People who fish through the ice ride out on all-terrain vehicles with an auger lashed across the cargo rack. The lashings loosen, the auger's painted shaft is scratched, and the blades knock on the rack. They need a rack bracket that carries the auger by its shaft. It is sold in threes, and three carry one auger.

Rack tubes rarely run the way the auger has to lie, so each bracket must take the shaft in any direction and then keep it there. The owner fits the brackets once with hand tools. After that he loads and frees the auger without tools, with one mittened hand. The brackets stay on the rack all season, often empty, and nothing may then hang loose or get lost.

The maker is a sheet-metal shop that sends out its rubber and plastic work. There is money for two new press tools, and assembly is by hand.

| Target or limit | Value |
|---|---|
| Volume | 6,000 brackets a year |
| Rack | tubes of 16 to 32 mm, or a flat deck up to 25 mm thick |
| Auger | up to 16 kg, shaft 22 to 32 mm, blades up to 250 mm across |
| Shaft centre above the rack | 135 mm or more |
| Jolt downward | 3 g, all on one bracket, no permanent bend |
| Jolt sideways | 3 g, shared by two brackets; direction kept |
| Braking along the shaft | 1 g, all on one bracket |
| Jolt upward | 3 g, shared by three; shaft stays in |
| Hand force to secure the shaft | 110 N at most |
| Weather | -30 to +40 °C, sun, road salt |
| Mass of one bracket | 1.6 kg at most |
| Fasteners | inch sizes (UNC), sold in any hardware shop |
| Works cost | 25 dollars a bracket |

**Design reasoning**

**What the auger does to one bracket**

A 16 kg auger weighs 157 N. At 3 g that is 470 N down on one bracket, 235 N sideways on each of two, and 157 N along the shaft in braking. Upward, 3 g less the auger's own weight leaves 2 × 157 / 3 = 105 N a bracket. The shaft has to ride high to clear the blades, so the sideways and braking loads have long levers.

**Getting hold of any rack**

U-bolts are the obvious clamp. But one bent for a 32 mm tube leaves 16 mm of slack beside a 16 mm tube, and it can't sit on a flat deck. I use two flat plates with the rack between them and four bolts. Each plate has hole columns 80, 112 and 143 mm apart, so that a pair of bolts can stand close beside each tube. The bolts are 1/4-20 x 2 1/4 in, threaded to the head. With full nuts the plates open to 37.5 mm and close to nothing, so one bolt length serves every rack.

Thickness is settled from both sides. With 1200 N on each bolt and tubes of 32 mm, the plate bends where the middle holes leave 33 mm of steel: 2400 N × 15.5 mm = 37 N m, or 270 MPa in 5 mm plate. In 4 mm it would be 420 MPa, above the 355 MPa of S355. Plate of 6 mm would add about 230 g to the plates and upright and take the bracket past 1.6 kg. So it is 5 mm.

Two press tools and the price aim decide the next point: both plates are one blank, 165 x 60 mm, with a 74 mm bulge under the turning part. One tool makes 12,000 a year, and the upright gets the other. The webs round the holes are at least 6.75 mm, more than the thickness, which piercing needs. The plates are tumbled and powder coated.

**A fork that turns, and then doesn't**

A toothed joint with 30 degree steps could leave a fork 15 degrees out of line. A friction joint takes any angle, so the upright turns on a 5/16-18 stud and is locked by one nut. An ordinary bolt head under the top plate would hold the plate off a deck or off a tube that runs along it. I use a weld screw with a head only 2 mm thick, in a counterbore 2.2 mm deep. That counterbore is the only difference between the plates. The projection weld stops the stud from turning, and its head takes the pull.

The side load acts 24.5 mm from the swivel axis, so it turns the fork with 235 N × 24.5 mm = 5.8 N m. A torque of 15 N m on the nut gives about 15 / (0.2 × 7.94 mm) = 9.4 kN. At a friction of 0.2 and the nut's 6.35 mm half-width, the face under the foot alone holds about 12 N m. The stud then sees 9.4 kN / 33.8 mm² = 280 MPa; its grade 5.2 steel yields at 634. A phenolic washer of 50.8 mm lies between foot and plate, so paint doesn't turn on paint.

The upright could be a tube on the swivel axis, but that needs a welded foot and a welded fork, and it stands where the nut has to go. An L of 5 mm plate is one blank and one bend, with the fork cut in its top. It is S355 like the clamp plates. The inside bend radius is 6.5 mm, more than the thickness, and the blank lies so that the bend runs across the grain.

The fork tapers, because a round seat would fit only one shaft. With its cover on, the saddle has a radius of 13 mm and the flanks lean 7.4 degrees. A 22 mm shaft lies on the bottom, its centre 150 mm above the rack. A 32 mm shaft stops on the flanks, 176 mm up. There it bears 167 mm above the foot, so braking bends the upright with 26 N m, or 115 MPa across its 54 mm width.

The cover is a moulded TPE sleeve, 2.5 mm thick where the shaft lies. Dipping the prongs would need no mould, but a worn coat can't be replaced. The prongs flare from 54 to 62 mm, so the sleeve's mouth stretches 15% going on and closes behind the flare.

**Holding the shaft down**

Between the thinnest and the thickest shaft, the top of the shaft moves by 30 mm. An over-centre latch would need resetting for each auger. A rubber strap with seven slots takes up the difference, and there is no loose pin to lose. It is EPDM of 50 IRHD, for cold, sun and ozone. One end is a boss on a steel spacer, so its screw is tightened on steel and the strap can still turn. The other end is a 36 mm ball that a mitten can grip.

The slots go over the end of a 6.35 mm rod, bent to an inverted V and welded across the upright. Its ends point down and outward, so the strap's pull draws the slot up the rod, toward the upright. The V is symmetrical and can't go into the welding jig the wrong way round.

I have the strap compression moulded in the loop in which it parks on the empty fork, hooked by its last slot and unstrained. This goes against the price aim: I estimate 8 dollars against 3 for a flat strap. It also makes the strap fit only the left of the upright's two anchor holes without a twist.

**Putting it together**

The stud is welded into the top plate, and the rod to the upright with four short beads. Both weldments are then powder coated, with the thread and the nut's seat masked so that the nut bears on bare steel. The cover is warmed and pushed on; the strap, spacer, screw, washers and lock nut follow. The thrust washer and the upright go over the stud, then the centre nut. Last come the four bolts, the bottom plate, washers and lock nuts.

**Against the brief**

- Rack: met for size, up to 37.5 mm. A 32 mm tube that runs along the plates fits only between bolts in the middle holes, pushed outward in their play. A flat deck has to be drilled.
- Shaft sizes and height: met; the lowest centre is at 150 mm, which leaves 25 mm under 250 mm blades.
- Downward jolt: to be tested. In the foot, 470 N × 24.5 mm gives only 52 MPa at the stud hole. But a 32 mm shaft wedges between the flanks, and without friction it pushes each prong outward with 235 N / tan 7.4° = 1.8 kN. The prong is 13.6 mm wide 26 mm lower down, which makes about 300 MPa against 355. The curve of the saddle adds to that at the inner edge, and friction on the cover lowers it. If a prong stays bent, it must be made wider.
- Sideways jolt: the upright is strong enough by calculation. 235 N × 167 mm = 39 N m twists the foot beside the bend, with 3 × 39 N m / (54 × 5² mm³) = 87 MPa of shear against about 205. The grip of the swivel and of the clamp is to be tested, since both rest on the friction assumed. On a 16 mm tube that runs along the plates the jolt counts as missed until there are V-blocks, since 44 N m of grip against 43 leaves no margin.
- Braking: the upright is strong enough by calculation, 115 MPa against 355. Whether the strap and the cover keep the shaft from sliding is to be tested.
- Upward jolt: missed at the low end of my estimate, and to be tested. I estimate that the strap holds 60 to 130 N against 105, with the shaft rising up to 10 mm. One bracket alone won't hold it. An auger thrown off on the move can injure someone, so the slots must stand closer together, until every shaft finds one that holds 105 N for at most 110 N of hand force. Their spacing has to be worked out and tested, and the parked loop and its mould change with it.
- Hand force: missed at about 28 mm until the slots are closer, otherwise to be tested. I estimate 83 to 96 N for shafts of 22 to 25 mm. A shaft of about 28 mm falls between two slots, one too tight and one rather slack.
- One mittened hand: to be tested, from unhooking the parked strap to hooking it over the shaft.
- Left empty: the strap stays screwed on and parks on the rod. Whether its unstrained slot stays there on rough ground is to be tested.
- Hand tools: met on tubes, with 7/16 in spanners, and a torque wrench and a deep 1/2 in socket for the centre nut.
- Shaft's paint: only the cover and the strap touch it; wear from grit is to be tested.
- Any direction: met with the nut eased and the bolts in the middle or outer holes, where their heads clear the heel by 12 mm or more. The heel passes bolt heads in the inner holes by about 2 mm, or 0.4 mm if all the play at the bolts and in the stud's two holes adds up. The bend's tolerance may use up the rest, and has to be worked out before the upright's tool is made. The parked strap's ball hangs below the plate's top face and has to be lifted over.
- Weather: materials chosen for it; to be tested. Road salt will rust the bare seat under the centre nut, which has to be sealed once the nut is tight.
- Mass: met without V-blocks, at about 1.46 kg. With 120 g of them it comes to 1.58 kg and has to be weighed, since plate only 0.1 mm over its 5 mm adds 23 g.
- Fasteners: met for the nuts, with 1/4-20 and 5/16-18 threads, and in part for the bolts, since not every hardware shop keeps them threaded to the head. Missed for the weld screw, which hardware shops don't sell; if it breaks, the top plate is replaced with it. Would the buyer accept both, if the maker keeps spare bolts and top plates?
- Press tools: met, with two.
- Cost: not costed. Every piece, with the moulds and V-blocks, has to be priced at 6,000 a year before release. The strap is the first place to save.

The clamp is the main weak spot. Across two tubes the plates allow only 1200 N a bolt, which is half a turn past snug on 25 mm tubes and a quarter on 16 mm; an ordinary tightening torque would bend them. At the edges of the holes I expect about 335 MPa on 32 mm tubes with the bolts close beside them. That is within a tenth of 355 before any jolt, so the permitted bolt load has to be worked out again with the jolts added, then tried on real plates. On 32 mm tubes 80 mm apart, centred under the plates, only the outer holes are free, and 2400 N × 31.5 mm makes 420 MPa where the inner holes leave 43 mm of steel. There the plates have to be shifted until one tube lies against its outer bolts and the other can take the middle holes. The bracket must never sit on one tube across its middle: with the outer holes, 2 × 680 N × 71.5 mm already brings the bottom plate to yield, and the counterbored top plate yields sooner. Astride one tube that runs along the plates, only friction stops it from rolling. On a 16 mm tube I estimate 44 N m against a worst side load of 43, so that needs a test. It is also too little to trust with blades near a rider: on tubes this thin, a 90° V-block must go between the tube and each plate, which raises the grip to 44 N m / cos 45° = 62 N m. The pair may weigh 120 g at most, and its price has to be worked out. So do its length and material, and how it is held while the bracket is fitted. It can't be fixed to the plates for good, because two such Vs round a 32 mm tube need 32 mm / cos 45° = 45 mm, and the plates open to 37.5. The centre nut must stay at 15 N m, 20 at most, because the stud yields at about 25. The owner can't guess any of this, so a sheet in the box, not yet drawn, has to show which holes the bolts take on each rack, how far past snug their nuts may go, the torque of the centre nut and the sealing of its seat, which tubes need the V-blocks, and the one tube across the middle crossed out.

To the buyer: the model that follows still has its slots 39.5 mm apart, and it has no V-blocks. Please don't release it for sale until both are drawn in and tested, and the other open points above are settled.

design.py (build123d, millimetres) builds the pieces and their assembly, and ends with product, the parts list, where each made piece names the folder of its shop programs. Its other words: bodies: what moves as one, the first standing still; joins: how the copies of a body hold; joints: a tree, each at 0 in the pose drawn; after: joints that move first; holds_by: the pair that keeps a setting, or hand, or load; stops: copies that meet at the end of a range; order: each copy with the way it comes from, and how far; show: about six seconds of the product at work; stands: false if it is held, hung or bolted down; mounted: what a wall, door or bench holds; comes_out: pulls right out; bends: pressed aside as the other moves; limbs: a latch, tab or flap that bends as part of its piece; carries: the load of its use; yearly: how many are made in a year; spec: the ratings, loads, sizes and flows of such a product.

FILE: design.py
"""Swivelling rack bracket for an ice auger: a two-plate clamp, a padded fork and a rubber strap."""
from math import asin, atan2, cos, degrees, radians, sin, tan

from build123d import *


# Fasteners: 1/4-20 UNC, and 5/16-18 UNC at the swivel
BOLT_D, BOLT_PITCH, BOLT_HEX, BOLT_HEAD = 6.35, 1.27, 11.1, 4
BOLT_LENGTH = 57.15  # the clamp bolts are threaded to the head, with no plain shank to stop the nuts short of the rack
SCREW_LENGTH = 38.1  # the strap screw, head at the rear
NUT_HEIGHT, NUT_CROWN = 8, 2.4
WASHER_D, WASHER_BORE, WASHER_T = 22.2, 7.1, 1.6  # six
SPACER_D, SPACER_BORE, SPACER_LENGTH = 12.7, 6.6, 19.05  # in the strap's boss, so that its screw is tightened on steel
STUD_D, STUD_PITCH, STUD_LENGTH = 7.94, 1.411, 31.75
STUD_HEAD_D, STUD_HEAD_T = 19, 2  # a stock weld screw, its head sunk in the top plate's underside
CENTRE_NUT_HEX, CENTRE_NUT_HEIGHT = 12.7, 9
THRUST_D, THRUST_BORE, THRUST_T = 50.8, 8.4, 1.6  # the washer that holds the foot off the plate

# Clamp plates
T = 5  # the edges are drawn square, without the roll that the die gives them
PLATE_LENGTH, PLATE_WIDTH, PLATE_CORNER = 165, 60, 5
BULGE_D, BULGE_BLEND = 74, 3
HOLE_D, MID_HOLE_D = 8.5, 10
RECESS_D, RECESS_DEPTH = 20, 2.2  # takes the stud's head, so that the top plate lies flat on the rack
INNER_HOLES, MIDDLE_HOLES, OUTER_HOLES = (80, 32), (112, 38), (143, 32)  # spans along and across

# Upright: its origin is on the swivel axis, under the foot; cover and strap share its heights
FOOT_D, LEG_WIDTH, LEG_FRONT, BEND_R = 62, 54, 22, 6.5
LEG_BACK = LEG_FRONT + T
ANCHOR_SPAN, ANCHOR_Z = 29, 111
FORK_Z = 122.5
TIP_X, TIP_Z, TIP_R = 25.5, 179.5, 5.5  # the steel prongs inside the cover
SADDLE_Z, SADDLE_R = 146, 15.5

# Fork cover
COVER_WALL, COVER_T, COVER_EDGE, COVER_CORNER = 2.5, 11, 1.5, 2
ARCH_SPAN, ARCH_RISE, ARCH_BLEND = 36, 1.5, 40
NIB_D, NIB_X, NIB_Z = 3, 32, 126.5  # the stub of the gate

# Hook rod
ROD_D, ROD_BEND_R, ROD_ANGLE, ROD_LEG, ROD_CHAMFER = 6.35, 9.5, 88, 54, 0.6
ROD_Z = 101.5  # where the axes of its legs meet
BEAD_R, BEAD_HEIGHT, BEAD_OFFSET, BEAD_ROOT = 5.5, 3.5, 4, 1.5  # the welds; offset and root from the rod's axis
BEAD_OUTER, BEAD_INNER = 21, 29  # their places down each leg

# Strap: it is cured in the loop in which it is hooked, where such straps are mostly cured flat
STRAP_W, STRAP_T, STRAP_EDGE, SECTIONS = 19, 5, 1, 36
SEAM, SEAM_R = 0.6, 2  # the edges rise to a ridge
EYES, FIRST_EYE, EYE_PITCH = 7, 25, 39.5
RIM_LENGTH, RIM_WIDTH, RIM_T, RIM_EDGE, RIM_DRAFT = 27, 15.5, 12, 0.7, 8
SLOT_LENGTH, SLOT_WIDTH, SLOT_DRAFT = 18, 6.6, 1
BALL_D, NECK_BLEND = 36, 6
HOLLOW_D, HOLLOW_END, HOLLOW_DRAFT = 12, 8, 2  # the ball is cored from the side toward the upright to past its centre, so that it cures through
BOSS_D, BOSS_T, BOSS_BORE = 28, 20, 12.4  # the anchor end, a ball with two flats; it grips its spacer, and is lightly squeezed to its length
LOOP_AXIS, LOOP_PULL = Vector(1, 1, 0).normalized(), Vector(4, 3, 1).normalized()  # the mould opens along the second
BOSS_AT, BALL_AT = Vector(-ANCHOR_SPAN / 2, LEG_BACK + SPACER_LENGTH / 2, ANCHOR_Z), Vector(35, 47.5, 8.5)
LOOP = [  # the hooked band at its necks and eyes: x, y, z, and the twist of its width from the loop's axis
    (*BOSS_AT + (0, 0, BOSS_D / 2 + NECK_BLEND), -45),
    (-12, 38, 155.5, -24), (0.5, 24, 189.5, -9), (24.5, -5, 197.5, 2), (48.5, -18, 172, 8),
    (54.5, -17, 133.5, -9), (47, 0, 99, -20), (35, 19, 65.5, -28),
    (32.5, 36.5, 30, -30)]

# Places in the assembly
BOTTOM_Z, TOP_Z = NUT_HEIGHT + WASHER_T, BOLT_LENGTH
STUD_Z, FOOT_Z = TOP_Z - T + RECESS_DEPTH, TOP_Z + THRUST_T
BOLTS = [(sx * OUTER_HOLES[0] / 2, sy * OUTER_HOLES[1] / 2) for sx in (-1, 1) for sy in (-1, 1)]
ON_BASE = (Align.CENTER, Align.CENTER, Align.MIN)
HANGING = (Align.CENTER, Align.CENTER, Align.MAX)


def make_plate():
    """One blank serves above and below the rack."""
    with BuildPart() as plate:
        with BuildSketch() as outline:
            RectangleRounded(PLATE_LENGTH, PLATE_WIDTH, PLATE_CORNER)
            Circle(BULGE_D / 2)
            fillet(outline.vertices().filter_by_position(Axis.X, -BULGE_D / 2, BULGE_D / 2), BULGE_BLEND)
        extrude(amount=T)
        for spans in (INNER_HOLES, MIDDLE_HOLES, OUTER_HOLES):
            with GridLocations(*spans, 2, 2):
                Hole(HOLE_D / 2)
        with GridLocations(*MIDDLE_HOLES, 2, 1):
            Hole(MID_HOLE_D / 2)
        Hole(HOLE_D / 2)
    return plate.part


def make_top_plate():
    with BuildPart() as plate:
        add(make_plate())
        Cylinder(RECESS_D / 2, RECESS_DEPTH, align=ON_BASE, mode=Mode.SUBTRACT)
    return plate.part


def fork_outline(wall=0):
    """Both prongs and the saddle, grown by a wall. The flanks are tangent to the tips and to the saddle."""
    tip, saddle = Vector(TIP_X, TIP_Z), Vector(0, SADDLE_Z)
    flare, mouth = tip - Vector(LEG_WIDTH / 2, FORK_Z), tip - saddle
    outer = Vector(1, 0).rotate(Axis.Z, -degrees(atan2(flare.X, flare.Y) + asin(TIP_R / flare.length)))
    inner = Vector(1, 0).rotate(Axis.Z, -degrees(atan2(mouth.X, mouth.Y) - asin((TIP_R + SADDLE_R) / mouth.length)))
    tip_r, saddle_r = TIP_R + wall, SADDLE_R - wall
    with BuildSketch(mode=Mode.PRIVATE) as fork:
        with BuildLine():
            side = Polyline((0, FORK_Z), (LEG_WIDTH / 2 + wall / outer.X, FORK_Z), tip + outer * tip_r)
            top = ThreePointArc(side @ 1, tip + (0, tip_r), tip - inner * tip_r)
            flank = Line(top @ 1, saddle + inner * saddle_r)
            RadiusArc(flank @ 1, saddle - (0, saddle_r), saddle_r)
            mirror(about=Plane.YZ)
        make_face()
    return fork.sketch


def foot_outline():
    with BuildSketch(mode=Mode.PRIVATE) as foot:
        Circle(FOOT_D / 2)
        Rectangle(LEG_WIDTH, FOOT_D, align=(Align.CENTER, Align.MIN))
        split(bisect_by=Plane.XZ.offset(BEND_R - LEG_FRONT))
        Circle(HOLE_D / 2, mode=Mode.SUBTRACT)
    return foot.sketch


def leg_outline():
    with BuildSketch(mode=Mode.PRIVATE) as leg:
        add(fork_outline())
        with Locations((0, T + BEND_R)):
            Rectangle(LEG_WIDTH, FORK_Z - T - BEND_R, align=(Align.CENTER, Align.MIN))
        with Locations((-ANCHOR_SPAN / 2, ANCHOR_Z), (ANCHOR_SPAN / 2, ANCHOR_Z)):
            Circle(HOLE_D / 2, mode=Mode.SUBTRACT)
    return leg.sketch


def make_upright():
    with BuildPart() as upright:
        with BuildSketch():
            add(foot_outline())
        extrude(amount=T)
        revolve(upright.faces().sort_by(Axis.Y)[-1], Axis((0, LEG_FRONT - BEND_R, T + BEND_R), (1, 0, 0)), 90)
        with BuildSketch(Plane.XZ.offset(-LEG_BACK)):
            add(leg_outline())
        extrude(amount=T)
    return upright.part


def make_fork_cover():
    """A soft sleeve, stretched over the prongs; their flare keeps it on."""
    with BuildPart() as cover:
        with BuildSketch(Plane.XZ) as outline:
            add(fork_outline(COVER_WALL))
            with BuildLine():
                arch = SagittaArc((-ARCH_SPAN / 2, FORK_Z), (ARCH_SPAN / 2, FORK_Z), ARCH_RISE)
                Line(arch @ 1, arch @ 0)
            make_face(mode=Mode.SUBTRACT)
            fillet(outline.vertices().group_by(Axis.Y)[0].sort_by(Axis.X)[1:3], ARCH_BLEND)
            fillet(outline.vertices().group_by(Axis.Y)[0].sort_by(Axis.X)[::3], COVER_CORNER)
        extrude(amount=COVER_T / 2, both=True)
        fillet(cover.faces().filter_by(Axis.Y).edges(), COVER_EDGE)
        with BuildSketch(Plane.YZ.offset(LEG_WIDTH / 2)), Locations((0, NIB_Z)):
            Circle(NIB_D / 2)
        extrude(amount=NIB_X - LEG_WIDTH / 2)
        with BuildSketch(Plane.XZ):
            add(fork_outline())
        extrude(amount=T / 2, both=True, mode=Mode.SUBTRACT)
    return cover.part


def rod_tip():
    """The left tip of the rod, from the point where the axes of the legs meet."""
    half = radians(ROD_ANGLE / 2)
    return Vector(-sin(half), 0, -cos(half)) * (ROD_LEG + ROD_BEND_R / tan(half))


def make_hook_rod():
    tip = rod_tip()
    with BuildPart() as rod:
        with BuildLine(Plane.XZ):
            FilletPolyline((tip.X, tip.Z), (0, 0), (-tip.X, tip.Z), radius=ROD_BEND_R)
        with BuildSketch(Plane(tip, z_dir=-tip)):
            Circle(ROD_D / 2)
        sweep()
        chamfer(rod.faces().filter_by(GeomType.PLANE).edges(), ROD_CHAMFER)
    return rod.part


def make_weld_bead():
    """A short weld on the face z = 0, beside a leg of the rod that lies along x."""
    with BuildPart() as bead:
        with Locations((0, BEAD_OFFSET, BEAD_HEIGHT - BEAD_R)):
            Sphere(BEAD_R, rotation=(0, 0, -90))
        split(bisect_by=Plane.XY)
        split(bisect_by=Plane.ZX.offset(BEAD_ROOT))
        with Locations((0, 0, ROD_D / 2)):
            Cylinder(ROD_D / 2, 2 * BEAD_R, rotation=(0, 90, 0), mode=Mode.SUBTRACT)
    return bead.part


def bead_places():
    legs = [(side, Vector(side * rod_tip().X, 0, rod_tip().Z).normalized()) for side in (1, -1)]
    return [Plane(leg * s + (0, LEG_FRONT, FOOT_Z + ROD_Z), x_dir=leg * side * turn, z_dir=(0, -1, 0)).location
            for side, leg in legs for s, turn in ((BEAD_OUTER, -1), (BEAD_INNER, 1))]


LOOP_POINTS = [Vector(row[:3]) for row in LOOP]
PATH = Edge.make_spline(LOOP_POINTS, tangents=[Vector(0, 0, 1), (BALL_AT - LOOP_POINTS[-1]).normalized()], scale=False)
EYE_MARKS = [FIRST_EYE + k * EYE_PITCH for k in range(EYES)]


def strap_plane(s):
    """The strap's cross-section at a length s from the first neck: x across it, y out of the loop, z along it."""
    marks = [0, *EYE_MARKS, PATH.length]
    k = sum(mark <= s for mark in marks[1:-1])
    twist = LOOP[k][3] + (LOOP[k + 1][3] - LOOP[k][3]) * (s - marks[k]) / (marks[k + 1] - marks[k])
    along = PATH % (s / PATH.length)
    across = (LOOP_AXIS - along * LOOP_AXIS.dot(along)).rotate(Axis((0, 0, 0), along), twist)
    return Plane(PATH @ (s / PATH.length), x_dir=across, z_dir=along)


def eye_planes():
    """The stiff eyes stay straight, each on a chord of the band: x along the strap, z out of the loop."""
    chords = [[strap_plane(s + d * RIM_LENGTH / 4) for d in (-1, 0, 1)] for s in EYE_MARKS]
    return [Plane((a.origin + b.origin) / 2, x_dir=mid.z_dir, z_dir=mid.y_dir) for a, mid, b in chords]


def band_section():
    x, y = (STRAP_W - SEAM) / 2, STRAP_T / 2
    with BuildSketch(mode=Mode.PRIVATE) as section:
        Polygon((x + SEAM, 0), (x, y), (-x, y), (-x - SEAM, 0), (-x, -y), (x, -y))
        fillet(section.vertices().sort_by(Axis.X)[::5], SEAM_R)
        fillet(section.vertices().filter_by(lambda corner: abs(corner.Y) > y - SEAM), STRAP_EDGE)
    return section.sketch


def ball_end(d, neck):
    """The band runs straight from z = 0 and flows into a ball, whose centre is at z = neck."""
    with BuildPart(mode=Mode.PRIVATE) as end:
        extrude(band_section(), neck)
        with Locations((0, 0, neck)):
            Sphere(d / 2)
        fillet(end.edges(Select.NEW), NECK_BLEND)
    return end.part


def make_strap():
    """One moulding in EPDM of 50 IRHD. Freed from the rod, it is turned aside on its spacer to open the fork."""
    with BuildPart(mode=Mode.PRIVATE) as rim:
        with BuildSketch():
            SlotOverall(RIM_LENGTH, RIM_WIDTH)
        extrude(amount=RIM_T / 2, both=True, taper=RIM_DRAFT)
        fillet(rim.faces().filter_by(Axis.Z).edges(), RIM_EDGE)
    with BuildPart(mode=Mode.PRIVATE) as slot:
        with BuildSketch(Plane.XY.offset(-RIM_T / 2 - 1)):
            SlotOverall(SLOT_LENGTH, SLOT_WIDTH)
        extrude(amount=RIM_T + 2, taper=-SLOT_DRAFT)
    with BuildPart(mode=Mode.PRIVATE) as boss:
        with Locations(Plane(LOOP_POINTS[0], x_dir=(1, 0, 0), z_dir=(0, 0, -1))):
            add(ball_end(BOSS_D, (BOSS_AT - LOOP_POINTS[0]).length))
        with Locations(BOSS_AT):
            Box(2 * BOSS_D, BOSS_T, 2 * BOSS_D, mode=Mode.INTERSECT)
            Cylinder(BOSS_BORE / 2, BOSS_D, rotation=(90, 0, 0), mode=Mode.SUBTRACT)
    with BuildPart() as strap:
        section = band_section()
        loft([strap_plane(PATH.length * k / SECTIONS) * section for k in range(SECTIONS + 1)])
        add(boss.part)
        with Locations(strap_plane(PATH.length)):
            add(ball_end(BALL_D, (BALL_AT - LOOP_POINTS[-1]).length))
        with Locations(*eye_planes()):
            add(rim.part)
            add(slot.part, mode=Mode.SUBTRACT)
        with BuildSketch(Plane(BALL_AT, z_dir=-LOOP_PULL).offset(-HOLLOW_END)):
            Circle(HOLLOW_D / 2)
        extrude(amount=BALL_D, taper=-HOLLOW_DRAFT, mode=Mode.SUBTRACT)
    return strap.part


def hexagon(across_flats, height):
    """A hexagon on z = 0, its corners chamfered at 30 degrees."""
    face, rim = 0.48 * across_flats, 0.6 * across_flats
    drop = (rim - face) * tan(radians(30))
    with BuildPart(mode=Mode.PRIVATE) as body:
        with BuildSketch():
            RegularPolygon(across_flats / 2, 6, major_radius=False)
        extrude(amount=height)
        with BuildSketch(Plane.XZ):
            Polygon((0, 0), (face, 0), (rim, drop), (rim, height - drop), (face, height), (0, height), align=None)
        revolve(axis=Axis.Z, mode=Mode.INTERSECT)
    return body.part


def make_bolt(length):
    with BuildPart() as bolt:
        add(hexagon(BOLT_HEX, BOLT_HEAD))
        Cylinder(BOLT_D / 2, length, align=HANGING)
        chamfer(bolt.edges().sort_by(Axis.Z)[0], BOLT_PITCH / 2)
    return bolt.part


def make_lock_nut(d, across_flats, height):
    with BuildPart() as nut:
        add(hexagon(across_flats, height - NUT_CROWN))
        Cylinder(0.47 * across_flats, height, align=ON_BASE)
        fillet(nut.edges().sort_by(Axis.Z)[-1], NUT_CROWN / 2)
        Hole(d / 2)
    return nut.part


def make_ring(d, bore, height):
    with BuildPart() as ring:
        Cylinder(d / 2, height, align=ON_BASE)
        Hole(bore / 2)
    return ring.part


def make_stud():
    with BuildPart() as stud:
        Cylinder(STUD_HEAD_D / 2, STUD_HEAD_T, align=HANGING)
        fillet(stud.edges().sort_by(Axis.Z)[0], STUD_HEAD_T / 2)
        Cylinder(STUD_D / 2, STUD_LENGTH, align=ON_BASE)
        chamfer(stud.edges().sort_by(Axis.Z)[-1], STUD_PITCH / 2)
    return stud.part


def on_anchor(y, turn):
    return Location((-ANCHOR_SPAN / 2, y, FOOT_Z + ANCHOR_Z), (turn, 0, 0))


if __name__ == "__main__":
    plate, bolt, nut = make_plate(), make_bolt(BOLT_LENGTH), make_lock_nut(BOLT_D, BOLT_HEX, NUT_HEIGHT)
    washer, bead = make_ring(WASHER_D, WASHER_BORE, WASHER_T), make_weld_bead()
    assembly = Compound(children=[
        Location((0, 0, TOP_Z - T)) * make_top_plate(),  # Top plate-1
        Location((0, 0, BOTTOM_Z)) * plate,  # Bottom plate-1
        Location((0, 0, STUD_Z)) * make_stud(),  # Stud-1
        *[Location((x, y, TOP_Z)) * bolt for x, y in BOLTS],  # Clamp bolt
        *[Location((x, y, NUT_HEIGHT)) * washer for x, y in BOLTS],  # Washer
        *[Location((x, y, NUT_HEIGHT), (180, 0, 0)) * nut for x, y in BOLTS],  # Lock nut
        Location((0, 0, TOP_Z)) * make_ring(THRUST_D, THRUST_BORE, THRUST_T),  # Thrust washer-1
        Location((0, 0, FOOT_Z)) * make_upright(),  # Upright-1
        Location((0, 0, FOOT_Z + T)) * make_lock_nut(STUD_D, CENTRE_NUT_HEX, CENTRE_NUT_HEIGHT),  # Centre nut-1
        Location((0, LEG_FRONT - ROD_D / 2, FOOT_Z + ROD_Z)) * make_hook_rod(),  # Hook rod-1
        *[place * bead for place in bead_places()],  # Weld bead
        Location((0, LEG_FRONT + T / 2, FOOT_Z)) * make_fork_cover(),  # Fork cover-1
        Location((0, 0, FOOT_Z)) * make_strap(),  # Strap-1
        on_anchor(LEG_BACK, -90) * make_ring(SPACER_D, SPACER_BORE, SPACER_LENGTH),  # Spacer-1
        on_anchor(LEG_BACK + SPACER_LENGTH + WASHER_T, -90) * make_bolt(SCREW_LENGTH),  # Strap screw-1
        on_anchor(LEG_BACK + SPACER_LENGTH, -90) * washer,  # Washer-5
        on_anchor(LEG_FRONT, 90) * washer,  # Washer-6
        on_anchor(LEG_FRONT - WASHER_T, 90) * nut,  # Lock nut-5
    ])


def thread(male, d, pitch, z0, z1):
    return {"threads": [{"male": male, "d": d, "pitch": pitch, "from": [0, 0, z0], "to": [0, 0, z1]}]}


def fastener(name, *sizes):
    return {"bought": name, **ZINC, **thread(*sizes)}


def four(name):
    return [f"{name}-{k}" for k in FOUR]


UP, DOWN, FRONT, REAR = [0, 0, 1], [0, 0, -1], [0, -1, 0], [0, 1, 0]
ZINC = {"material": "steel", "finish": "zinc steel"}
BLACK = {"material": "structural steel S355", "finish": "black paint"}  # the cold-forming grade S355MC, powder coated
FOUR = range(1, 5)
CLAMP_TRAVEL, SHOW_TURNS = TOP_Z - BOTTOM_Z - 2 * T, 9  # the nuts draw the plates onto racks of 16 to 37, with thread to spare
TAIL, TAIL_SWING = strap_plane(EYE_MARKS[-2] - EYE_PITCH / 2).origin, 28  # where the strap bends to come off the rod

product = {
    "name": "Swivelling rack bracket for an ice auger",
    "yearly": 6000,
    "pieces": {
        "Top plate": {"folder": "top_plate", **BLACK},
        "Bottom plate": {"folder": "bottom_plate", **BLACK},
        "Upright": {"folder": "upright", **BLACK},
        "Hook rod": {"folder": "hook_rod", **BLACK},
        "Weld bead": {"bought": "MIG filler wire ER70S-6, as laid", "material": "steel", "finish": "black paint"},
        "Fork cover": {"folder": "fork_cover", "material": "TPE", "finish": "#303034 plastic"},
        "Strap": {"folder": "strap", "material": "rubber EPDM", "finish": "#4c5154 rubber"},
        "Stud": {**fastener("projection weld screw 5/16-18 x 1 1/4 in, SAE grade 5.2 (class 8.8)", True, STUD_D, STUD_PITCH, 2 * STUD_PITCH, STUD_LENGTH),
                 "material": "bolt steel 23MnB4"},  # weldable boron steel, quenched and tempered: it yields at 634 MPa, about 25 N m on its nut
        "Thrust washer": {"bought": "phenolic fibre washer 5/16 x 2 x 1/16 in", "material": "phenolic laminate", "finish": "black plastic"},
        "Centre nut": fastener("nylon-insert lock nut 5/16-18, grade 5", False, STUD_D, STUD_PITCH, 0, CENTRE_NUT_HEIGHT),
        "Clamp bolt": fastener("hexagon tap bolt 1/4-20 x 2 1/4 in, full thread, grade 5", True, BOLT_D, BOLT_PITCH, -2 * BOLT_PITCH, -BOLT_LENGTH),
        "Strap screw": fastener("hexagon tap bolt 1/4-20 x 1 1/2 in, grade 5", True, BOLT_D, BOLT_PITCH, -2 * BOLT_PITCH, -SCREW_LENGTH),
        "Lock nut": fastener("nylon-insert lock nut 1/4-20", False, BOLT_D, BOLT_PITCH, 0, NUT_HEIGHT),
        "Washer": {"bought": "flat washer 1/4 x 7/8 in", **ZINC},
        "Spacer": {"bought": "round spacer 1/4 x 1/2 x 3/4 in", **ZINC},
    },
    "bodies": {
        "base": ["Top plate-1", "Stud-1", "Thrust washer-1", *four("Clamp bolt")],
        "jaw": ["Bottom plate-1", *four("Washer")],
        **{f"nut {k}": [f"Lock nut-{k}"] for k in FOUR},
        "centre nut": ["Centre nut-1"],
        "fork": ["Upright-1", "Hook rod-1", *four("Weld bead"), "Fork cover-1",
                 "Strap-1", "Spacer-1", "Strap screw-1", "Washer-5", "Washer-6", "Lock nut-5"],
    },

    "joins": [
        ["Stud-1", "Top plate-1", "weld"],  # projection welded before coating: the weld takes the lock nut's drag, the head its pull
        ["Hook rod-1", "Upright-1", "weld"],  # four short MIG welds, one on each side of each leg
        *([bead, "Upright-1", "weld"] for bead in four("Weld bead")),
        ["Fork cover-1", "Upright-1", "snap"],  # its mouth stretches 15% over the tips, and closes again behind their flare
        *([bolt, "Top plate-1", "rests"] for bolt in four("Clamp bolt")),  # in use their nuts draw them tight round a rack
    ],

    "joints": [
        {"name": "lock", "type": "screw", "on": "base", "moves": "centre nut", "at": [0, 0, FOOT_Z + T], "axis": UP,
         "pitch": STUD_PITCH, "range": [0, 360 * (STUD_Z + STUD_LENGTH - FOOT_Z - T) / STUD_PITCH], "comes_out": True},
        {"name": "swivel", "type": "hinge", "on": "base", "moves": "fork", "at": [0, 0, FOOT_Z], "axis": UP,
         "holds_by": ["Centre nut-1", "Upright-1"],  # 15 N m on the nut, which bears on bare steel, holds 15 N m or more
         "after": {"lock": 180, "tail": TAIL_SWING}},
        # The plates lie on a flat rack, along a tube or across two. Across two, the bolts go, heads up, in the holes nearest to them, with 1200 N each:
        # half a turn past snug on tubes of 25.4, a quarter turn on tubes of 16
        {"name": "clamp", "type": "slide", "on": "base", "moves": "jaw", "at": [0, 0, BOTTOM_Z], "axis": UP, "range": [0, CLAMP_TRAVEL],
         "holds_by": "hand"},  # lifted by hand; in use the four nuts hold it against the rack
        *({"name": f"nut {k}", "type": "screw", "on": "base", "moves": f"nut {k}", "at": [x, y, 0], "axis": UP,
           "pitch": BOLT_PITCH, "range": [0, 360 * CLAMP_TRAVEL / BOLT_PITCH],  # until the clamp is shut; they also come off the bolt's tip
           "after": {"clamp": CLAMP_TRAVEL}} for k, (x, y) in zip(FOUR, BOLTS)),
    ],
    "stops": [{"joint": "clamp", "at": 0, "between": ["Washer-1", "Lock nut-1"]},
              {"joint": "clamp", "at": CLAMP_TRAVEL, "between": ["Bottom plate-1", "Top plate-1"]}],
    # Only the unhooking is given. The strap bends all along, folds back and turns on its spacer to open the fork,
    # and stretches by up to half (under 100 N) to hook its third or fourth slot over a shaft of 22 to 32
    "limbs": [{"name": "tail", "of": "Strap-1", "box": [[0, -2 * BALL_D, -BALL_D], [PLATE_LENGTH / 2, 2 * BALL_D, TAIL.Z]],
               "at": list(TAIL + (0, 0, FOOT_Z)), "axis": FRONT, "range": [0, TAIL_SWING]}],
    "bends": [["Strap-1", "Hook rod-1"]],  # the last slot is stretched over the rod's tip
    "order": [
        {"put": ["Top plate-1"]},
        {"put": ["Stud-1"], "from": DOWN, "travel": 40},
        {"group": "holder", "steps": [
            {"put": ["Upright-1"]},
            {"put": ["Hook rod-1"], "from": FRONT, "travel": 20},
            {"put": four("Weld bead")[::2], "from": UP, "travel": 15},
            {"put": four("Weld bead")[1::2], "from": DOWN, "travel": 15},
            {"put": ["Fork cover-1"], "from": UP, "travel": 70},  # warmed and pushed on, after the weldment is coated
            {"put": ["Strap-1"], "from": REAR, "travel": 30},  # it is led over the fork and hooked once it is screwed on
            {"put": ["Spacer-1"], "from": REAR, "travel": 25},
            {"put": ["Washer-5"], "from": REAR, "travel": 10},
            {"put": ["Strap screw-1"], "from": REAR, "travel": 45},
            {"put": ["Washer-6"], "from": FRONT, "travel": 20},
            {"put": ["Lock nut-5"], "from": FRONT, "travel": 20}]},
        {"put": ["Thrust washer-1"], "from": UP, "travel": 35},
        {"put": ["@holder"], "from": UP, "travel": 40},
        {"put": ["Centre nut-1"], "from": UP, "travel": 30},
        {"put": four("Clamp bolt"), "from": UP, "travel": 65},
        {"put": ["Bottom plate-1"], "from": DOWN, "travel": 25},
        {"put": four("Washer"), "from": DOWN, "travel": 15},
        {"put": four("Lock nut"), "from": DOWN, "travel": 15},
    ],
    "show": [
        {"move": {"clamp": SHOW_TURNS * BOLT_PITCH, **{f"nut {k}": SHOW_TURNS * 360 for k in FOUR}}, "seconds": 1.3},
        {"move": {"tail": TAIL_SWING, "lock": 180}, "seconds": 0.8},
        {"move": {"swivel": 360}, "seconds": 2.5},
        {"move": {"lock": 0}, "seconds": 0.6},
        {"move": {"tail": 0}, "seconds": 0.8},
    ],
    "carries": [{"on": ["Fork cover-1"], "newtons": 470}],  # a 16 kg auger at 3 g, all on one bracket
    "stands": False,
    "mounted": ["Top plate-1"],  # it lies on the vehicle's rack, which is clamped between both plates
    "spec": {"size": [PLATE_LENGTH, None, 260], "grams": 1400, "mates": [["Clamp bolt-1", "1/4-20"], ["Stud-1", "5/16-18"]],
             "loads": [{"on": "Upright-1", "newtons": 157, "way": REAR, "at": [0, LEG_FRONT, FOOT_Z + SADDLE_Z - SADDLE_R]},  # the auger, braking at 1 g
                       {"on": "Upright-1", "newtons": 235, "way": [1, 0, 0], "at": [SADDLE_R, LEG_FRONT, FOOT_Z + SADDLE_Z]},  # half of it, sideways at 3 g
                       {"on": "Hook rod-1", "newtons": 100, "way": UP, "at": [-rod_tip().X, LEG_FRONT - ROD_D / 2, FOOT_Z + ROD_Z + rod_tip().Z]},  # the strap
                       {"joint": "swivel", "newton_metres": 15}]},
}
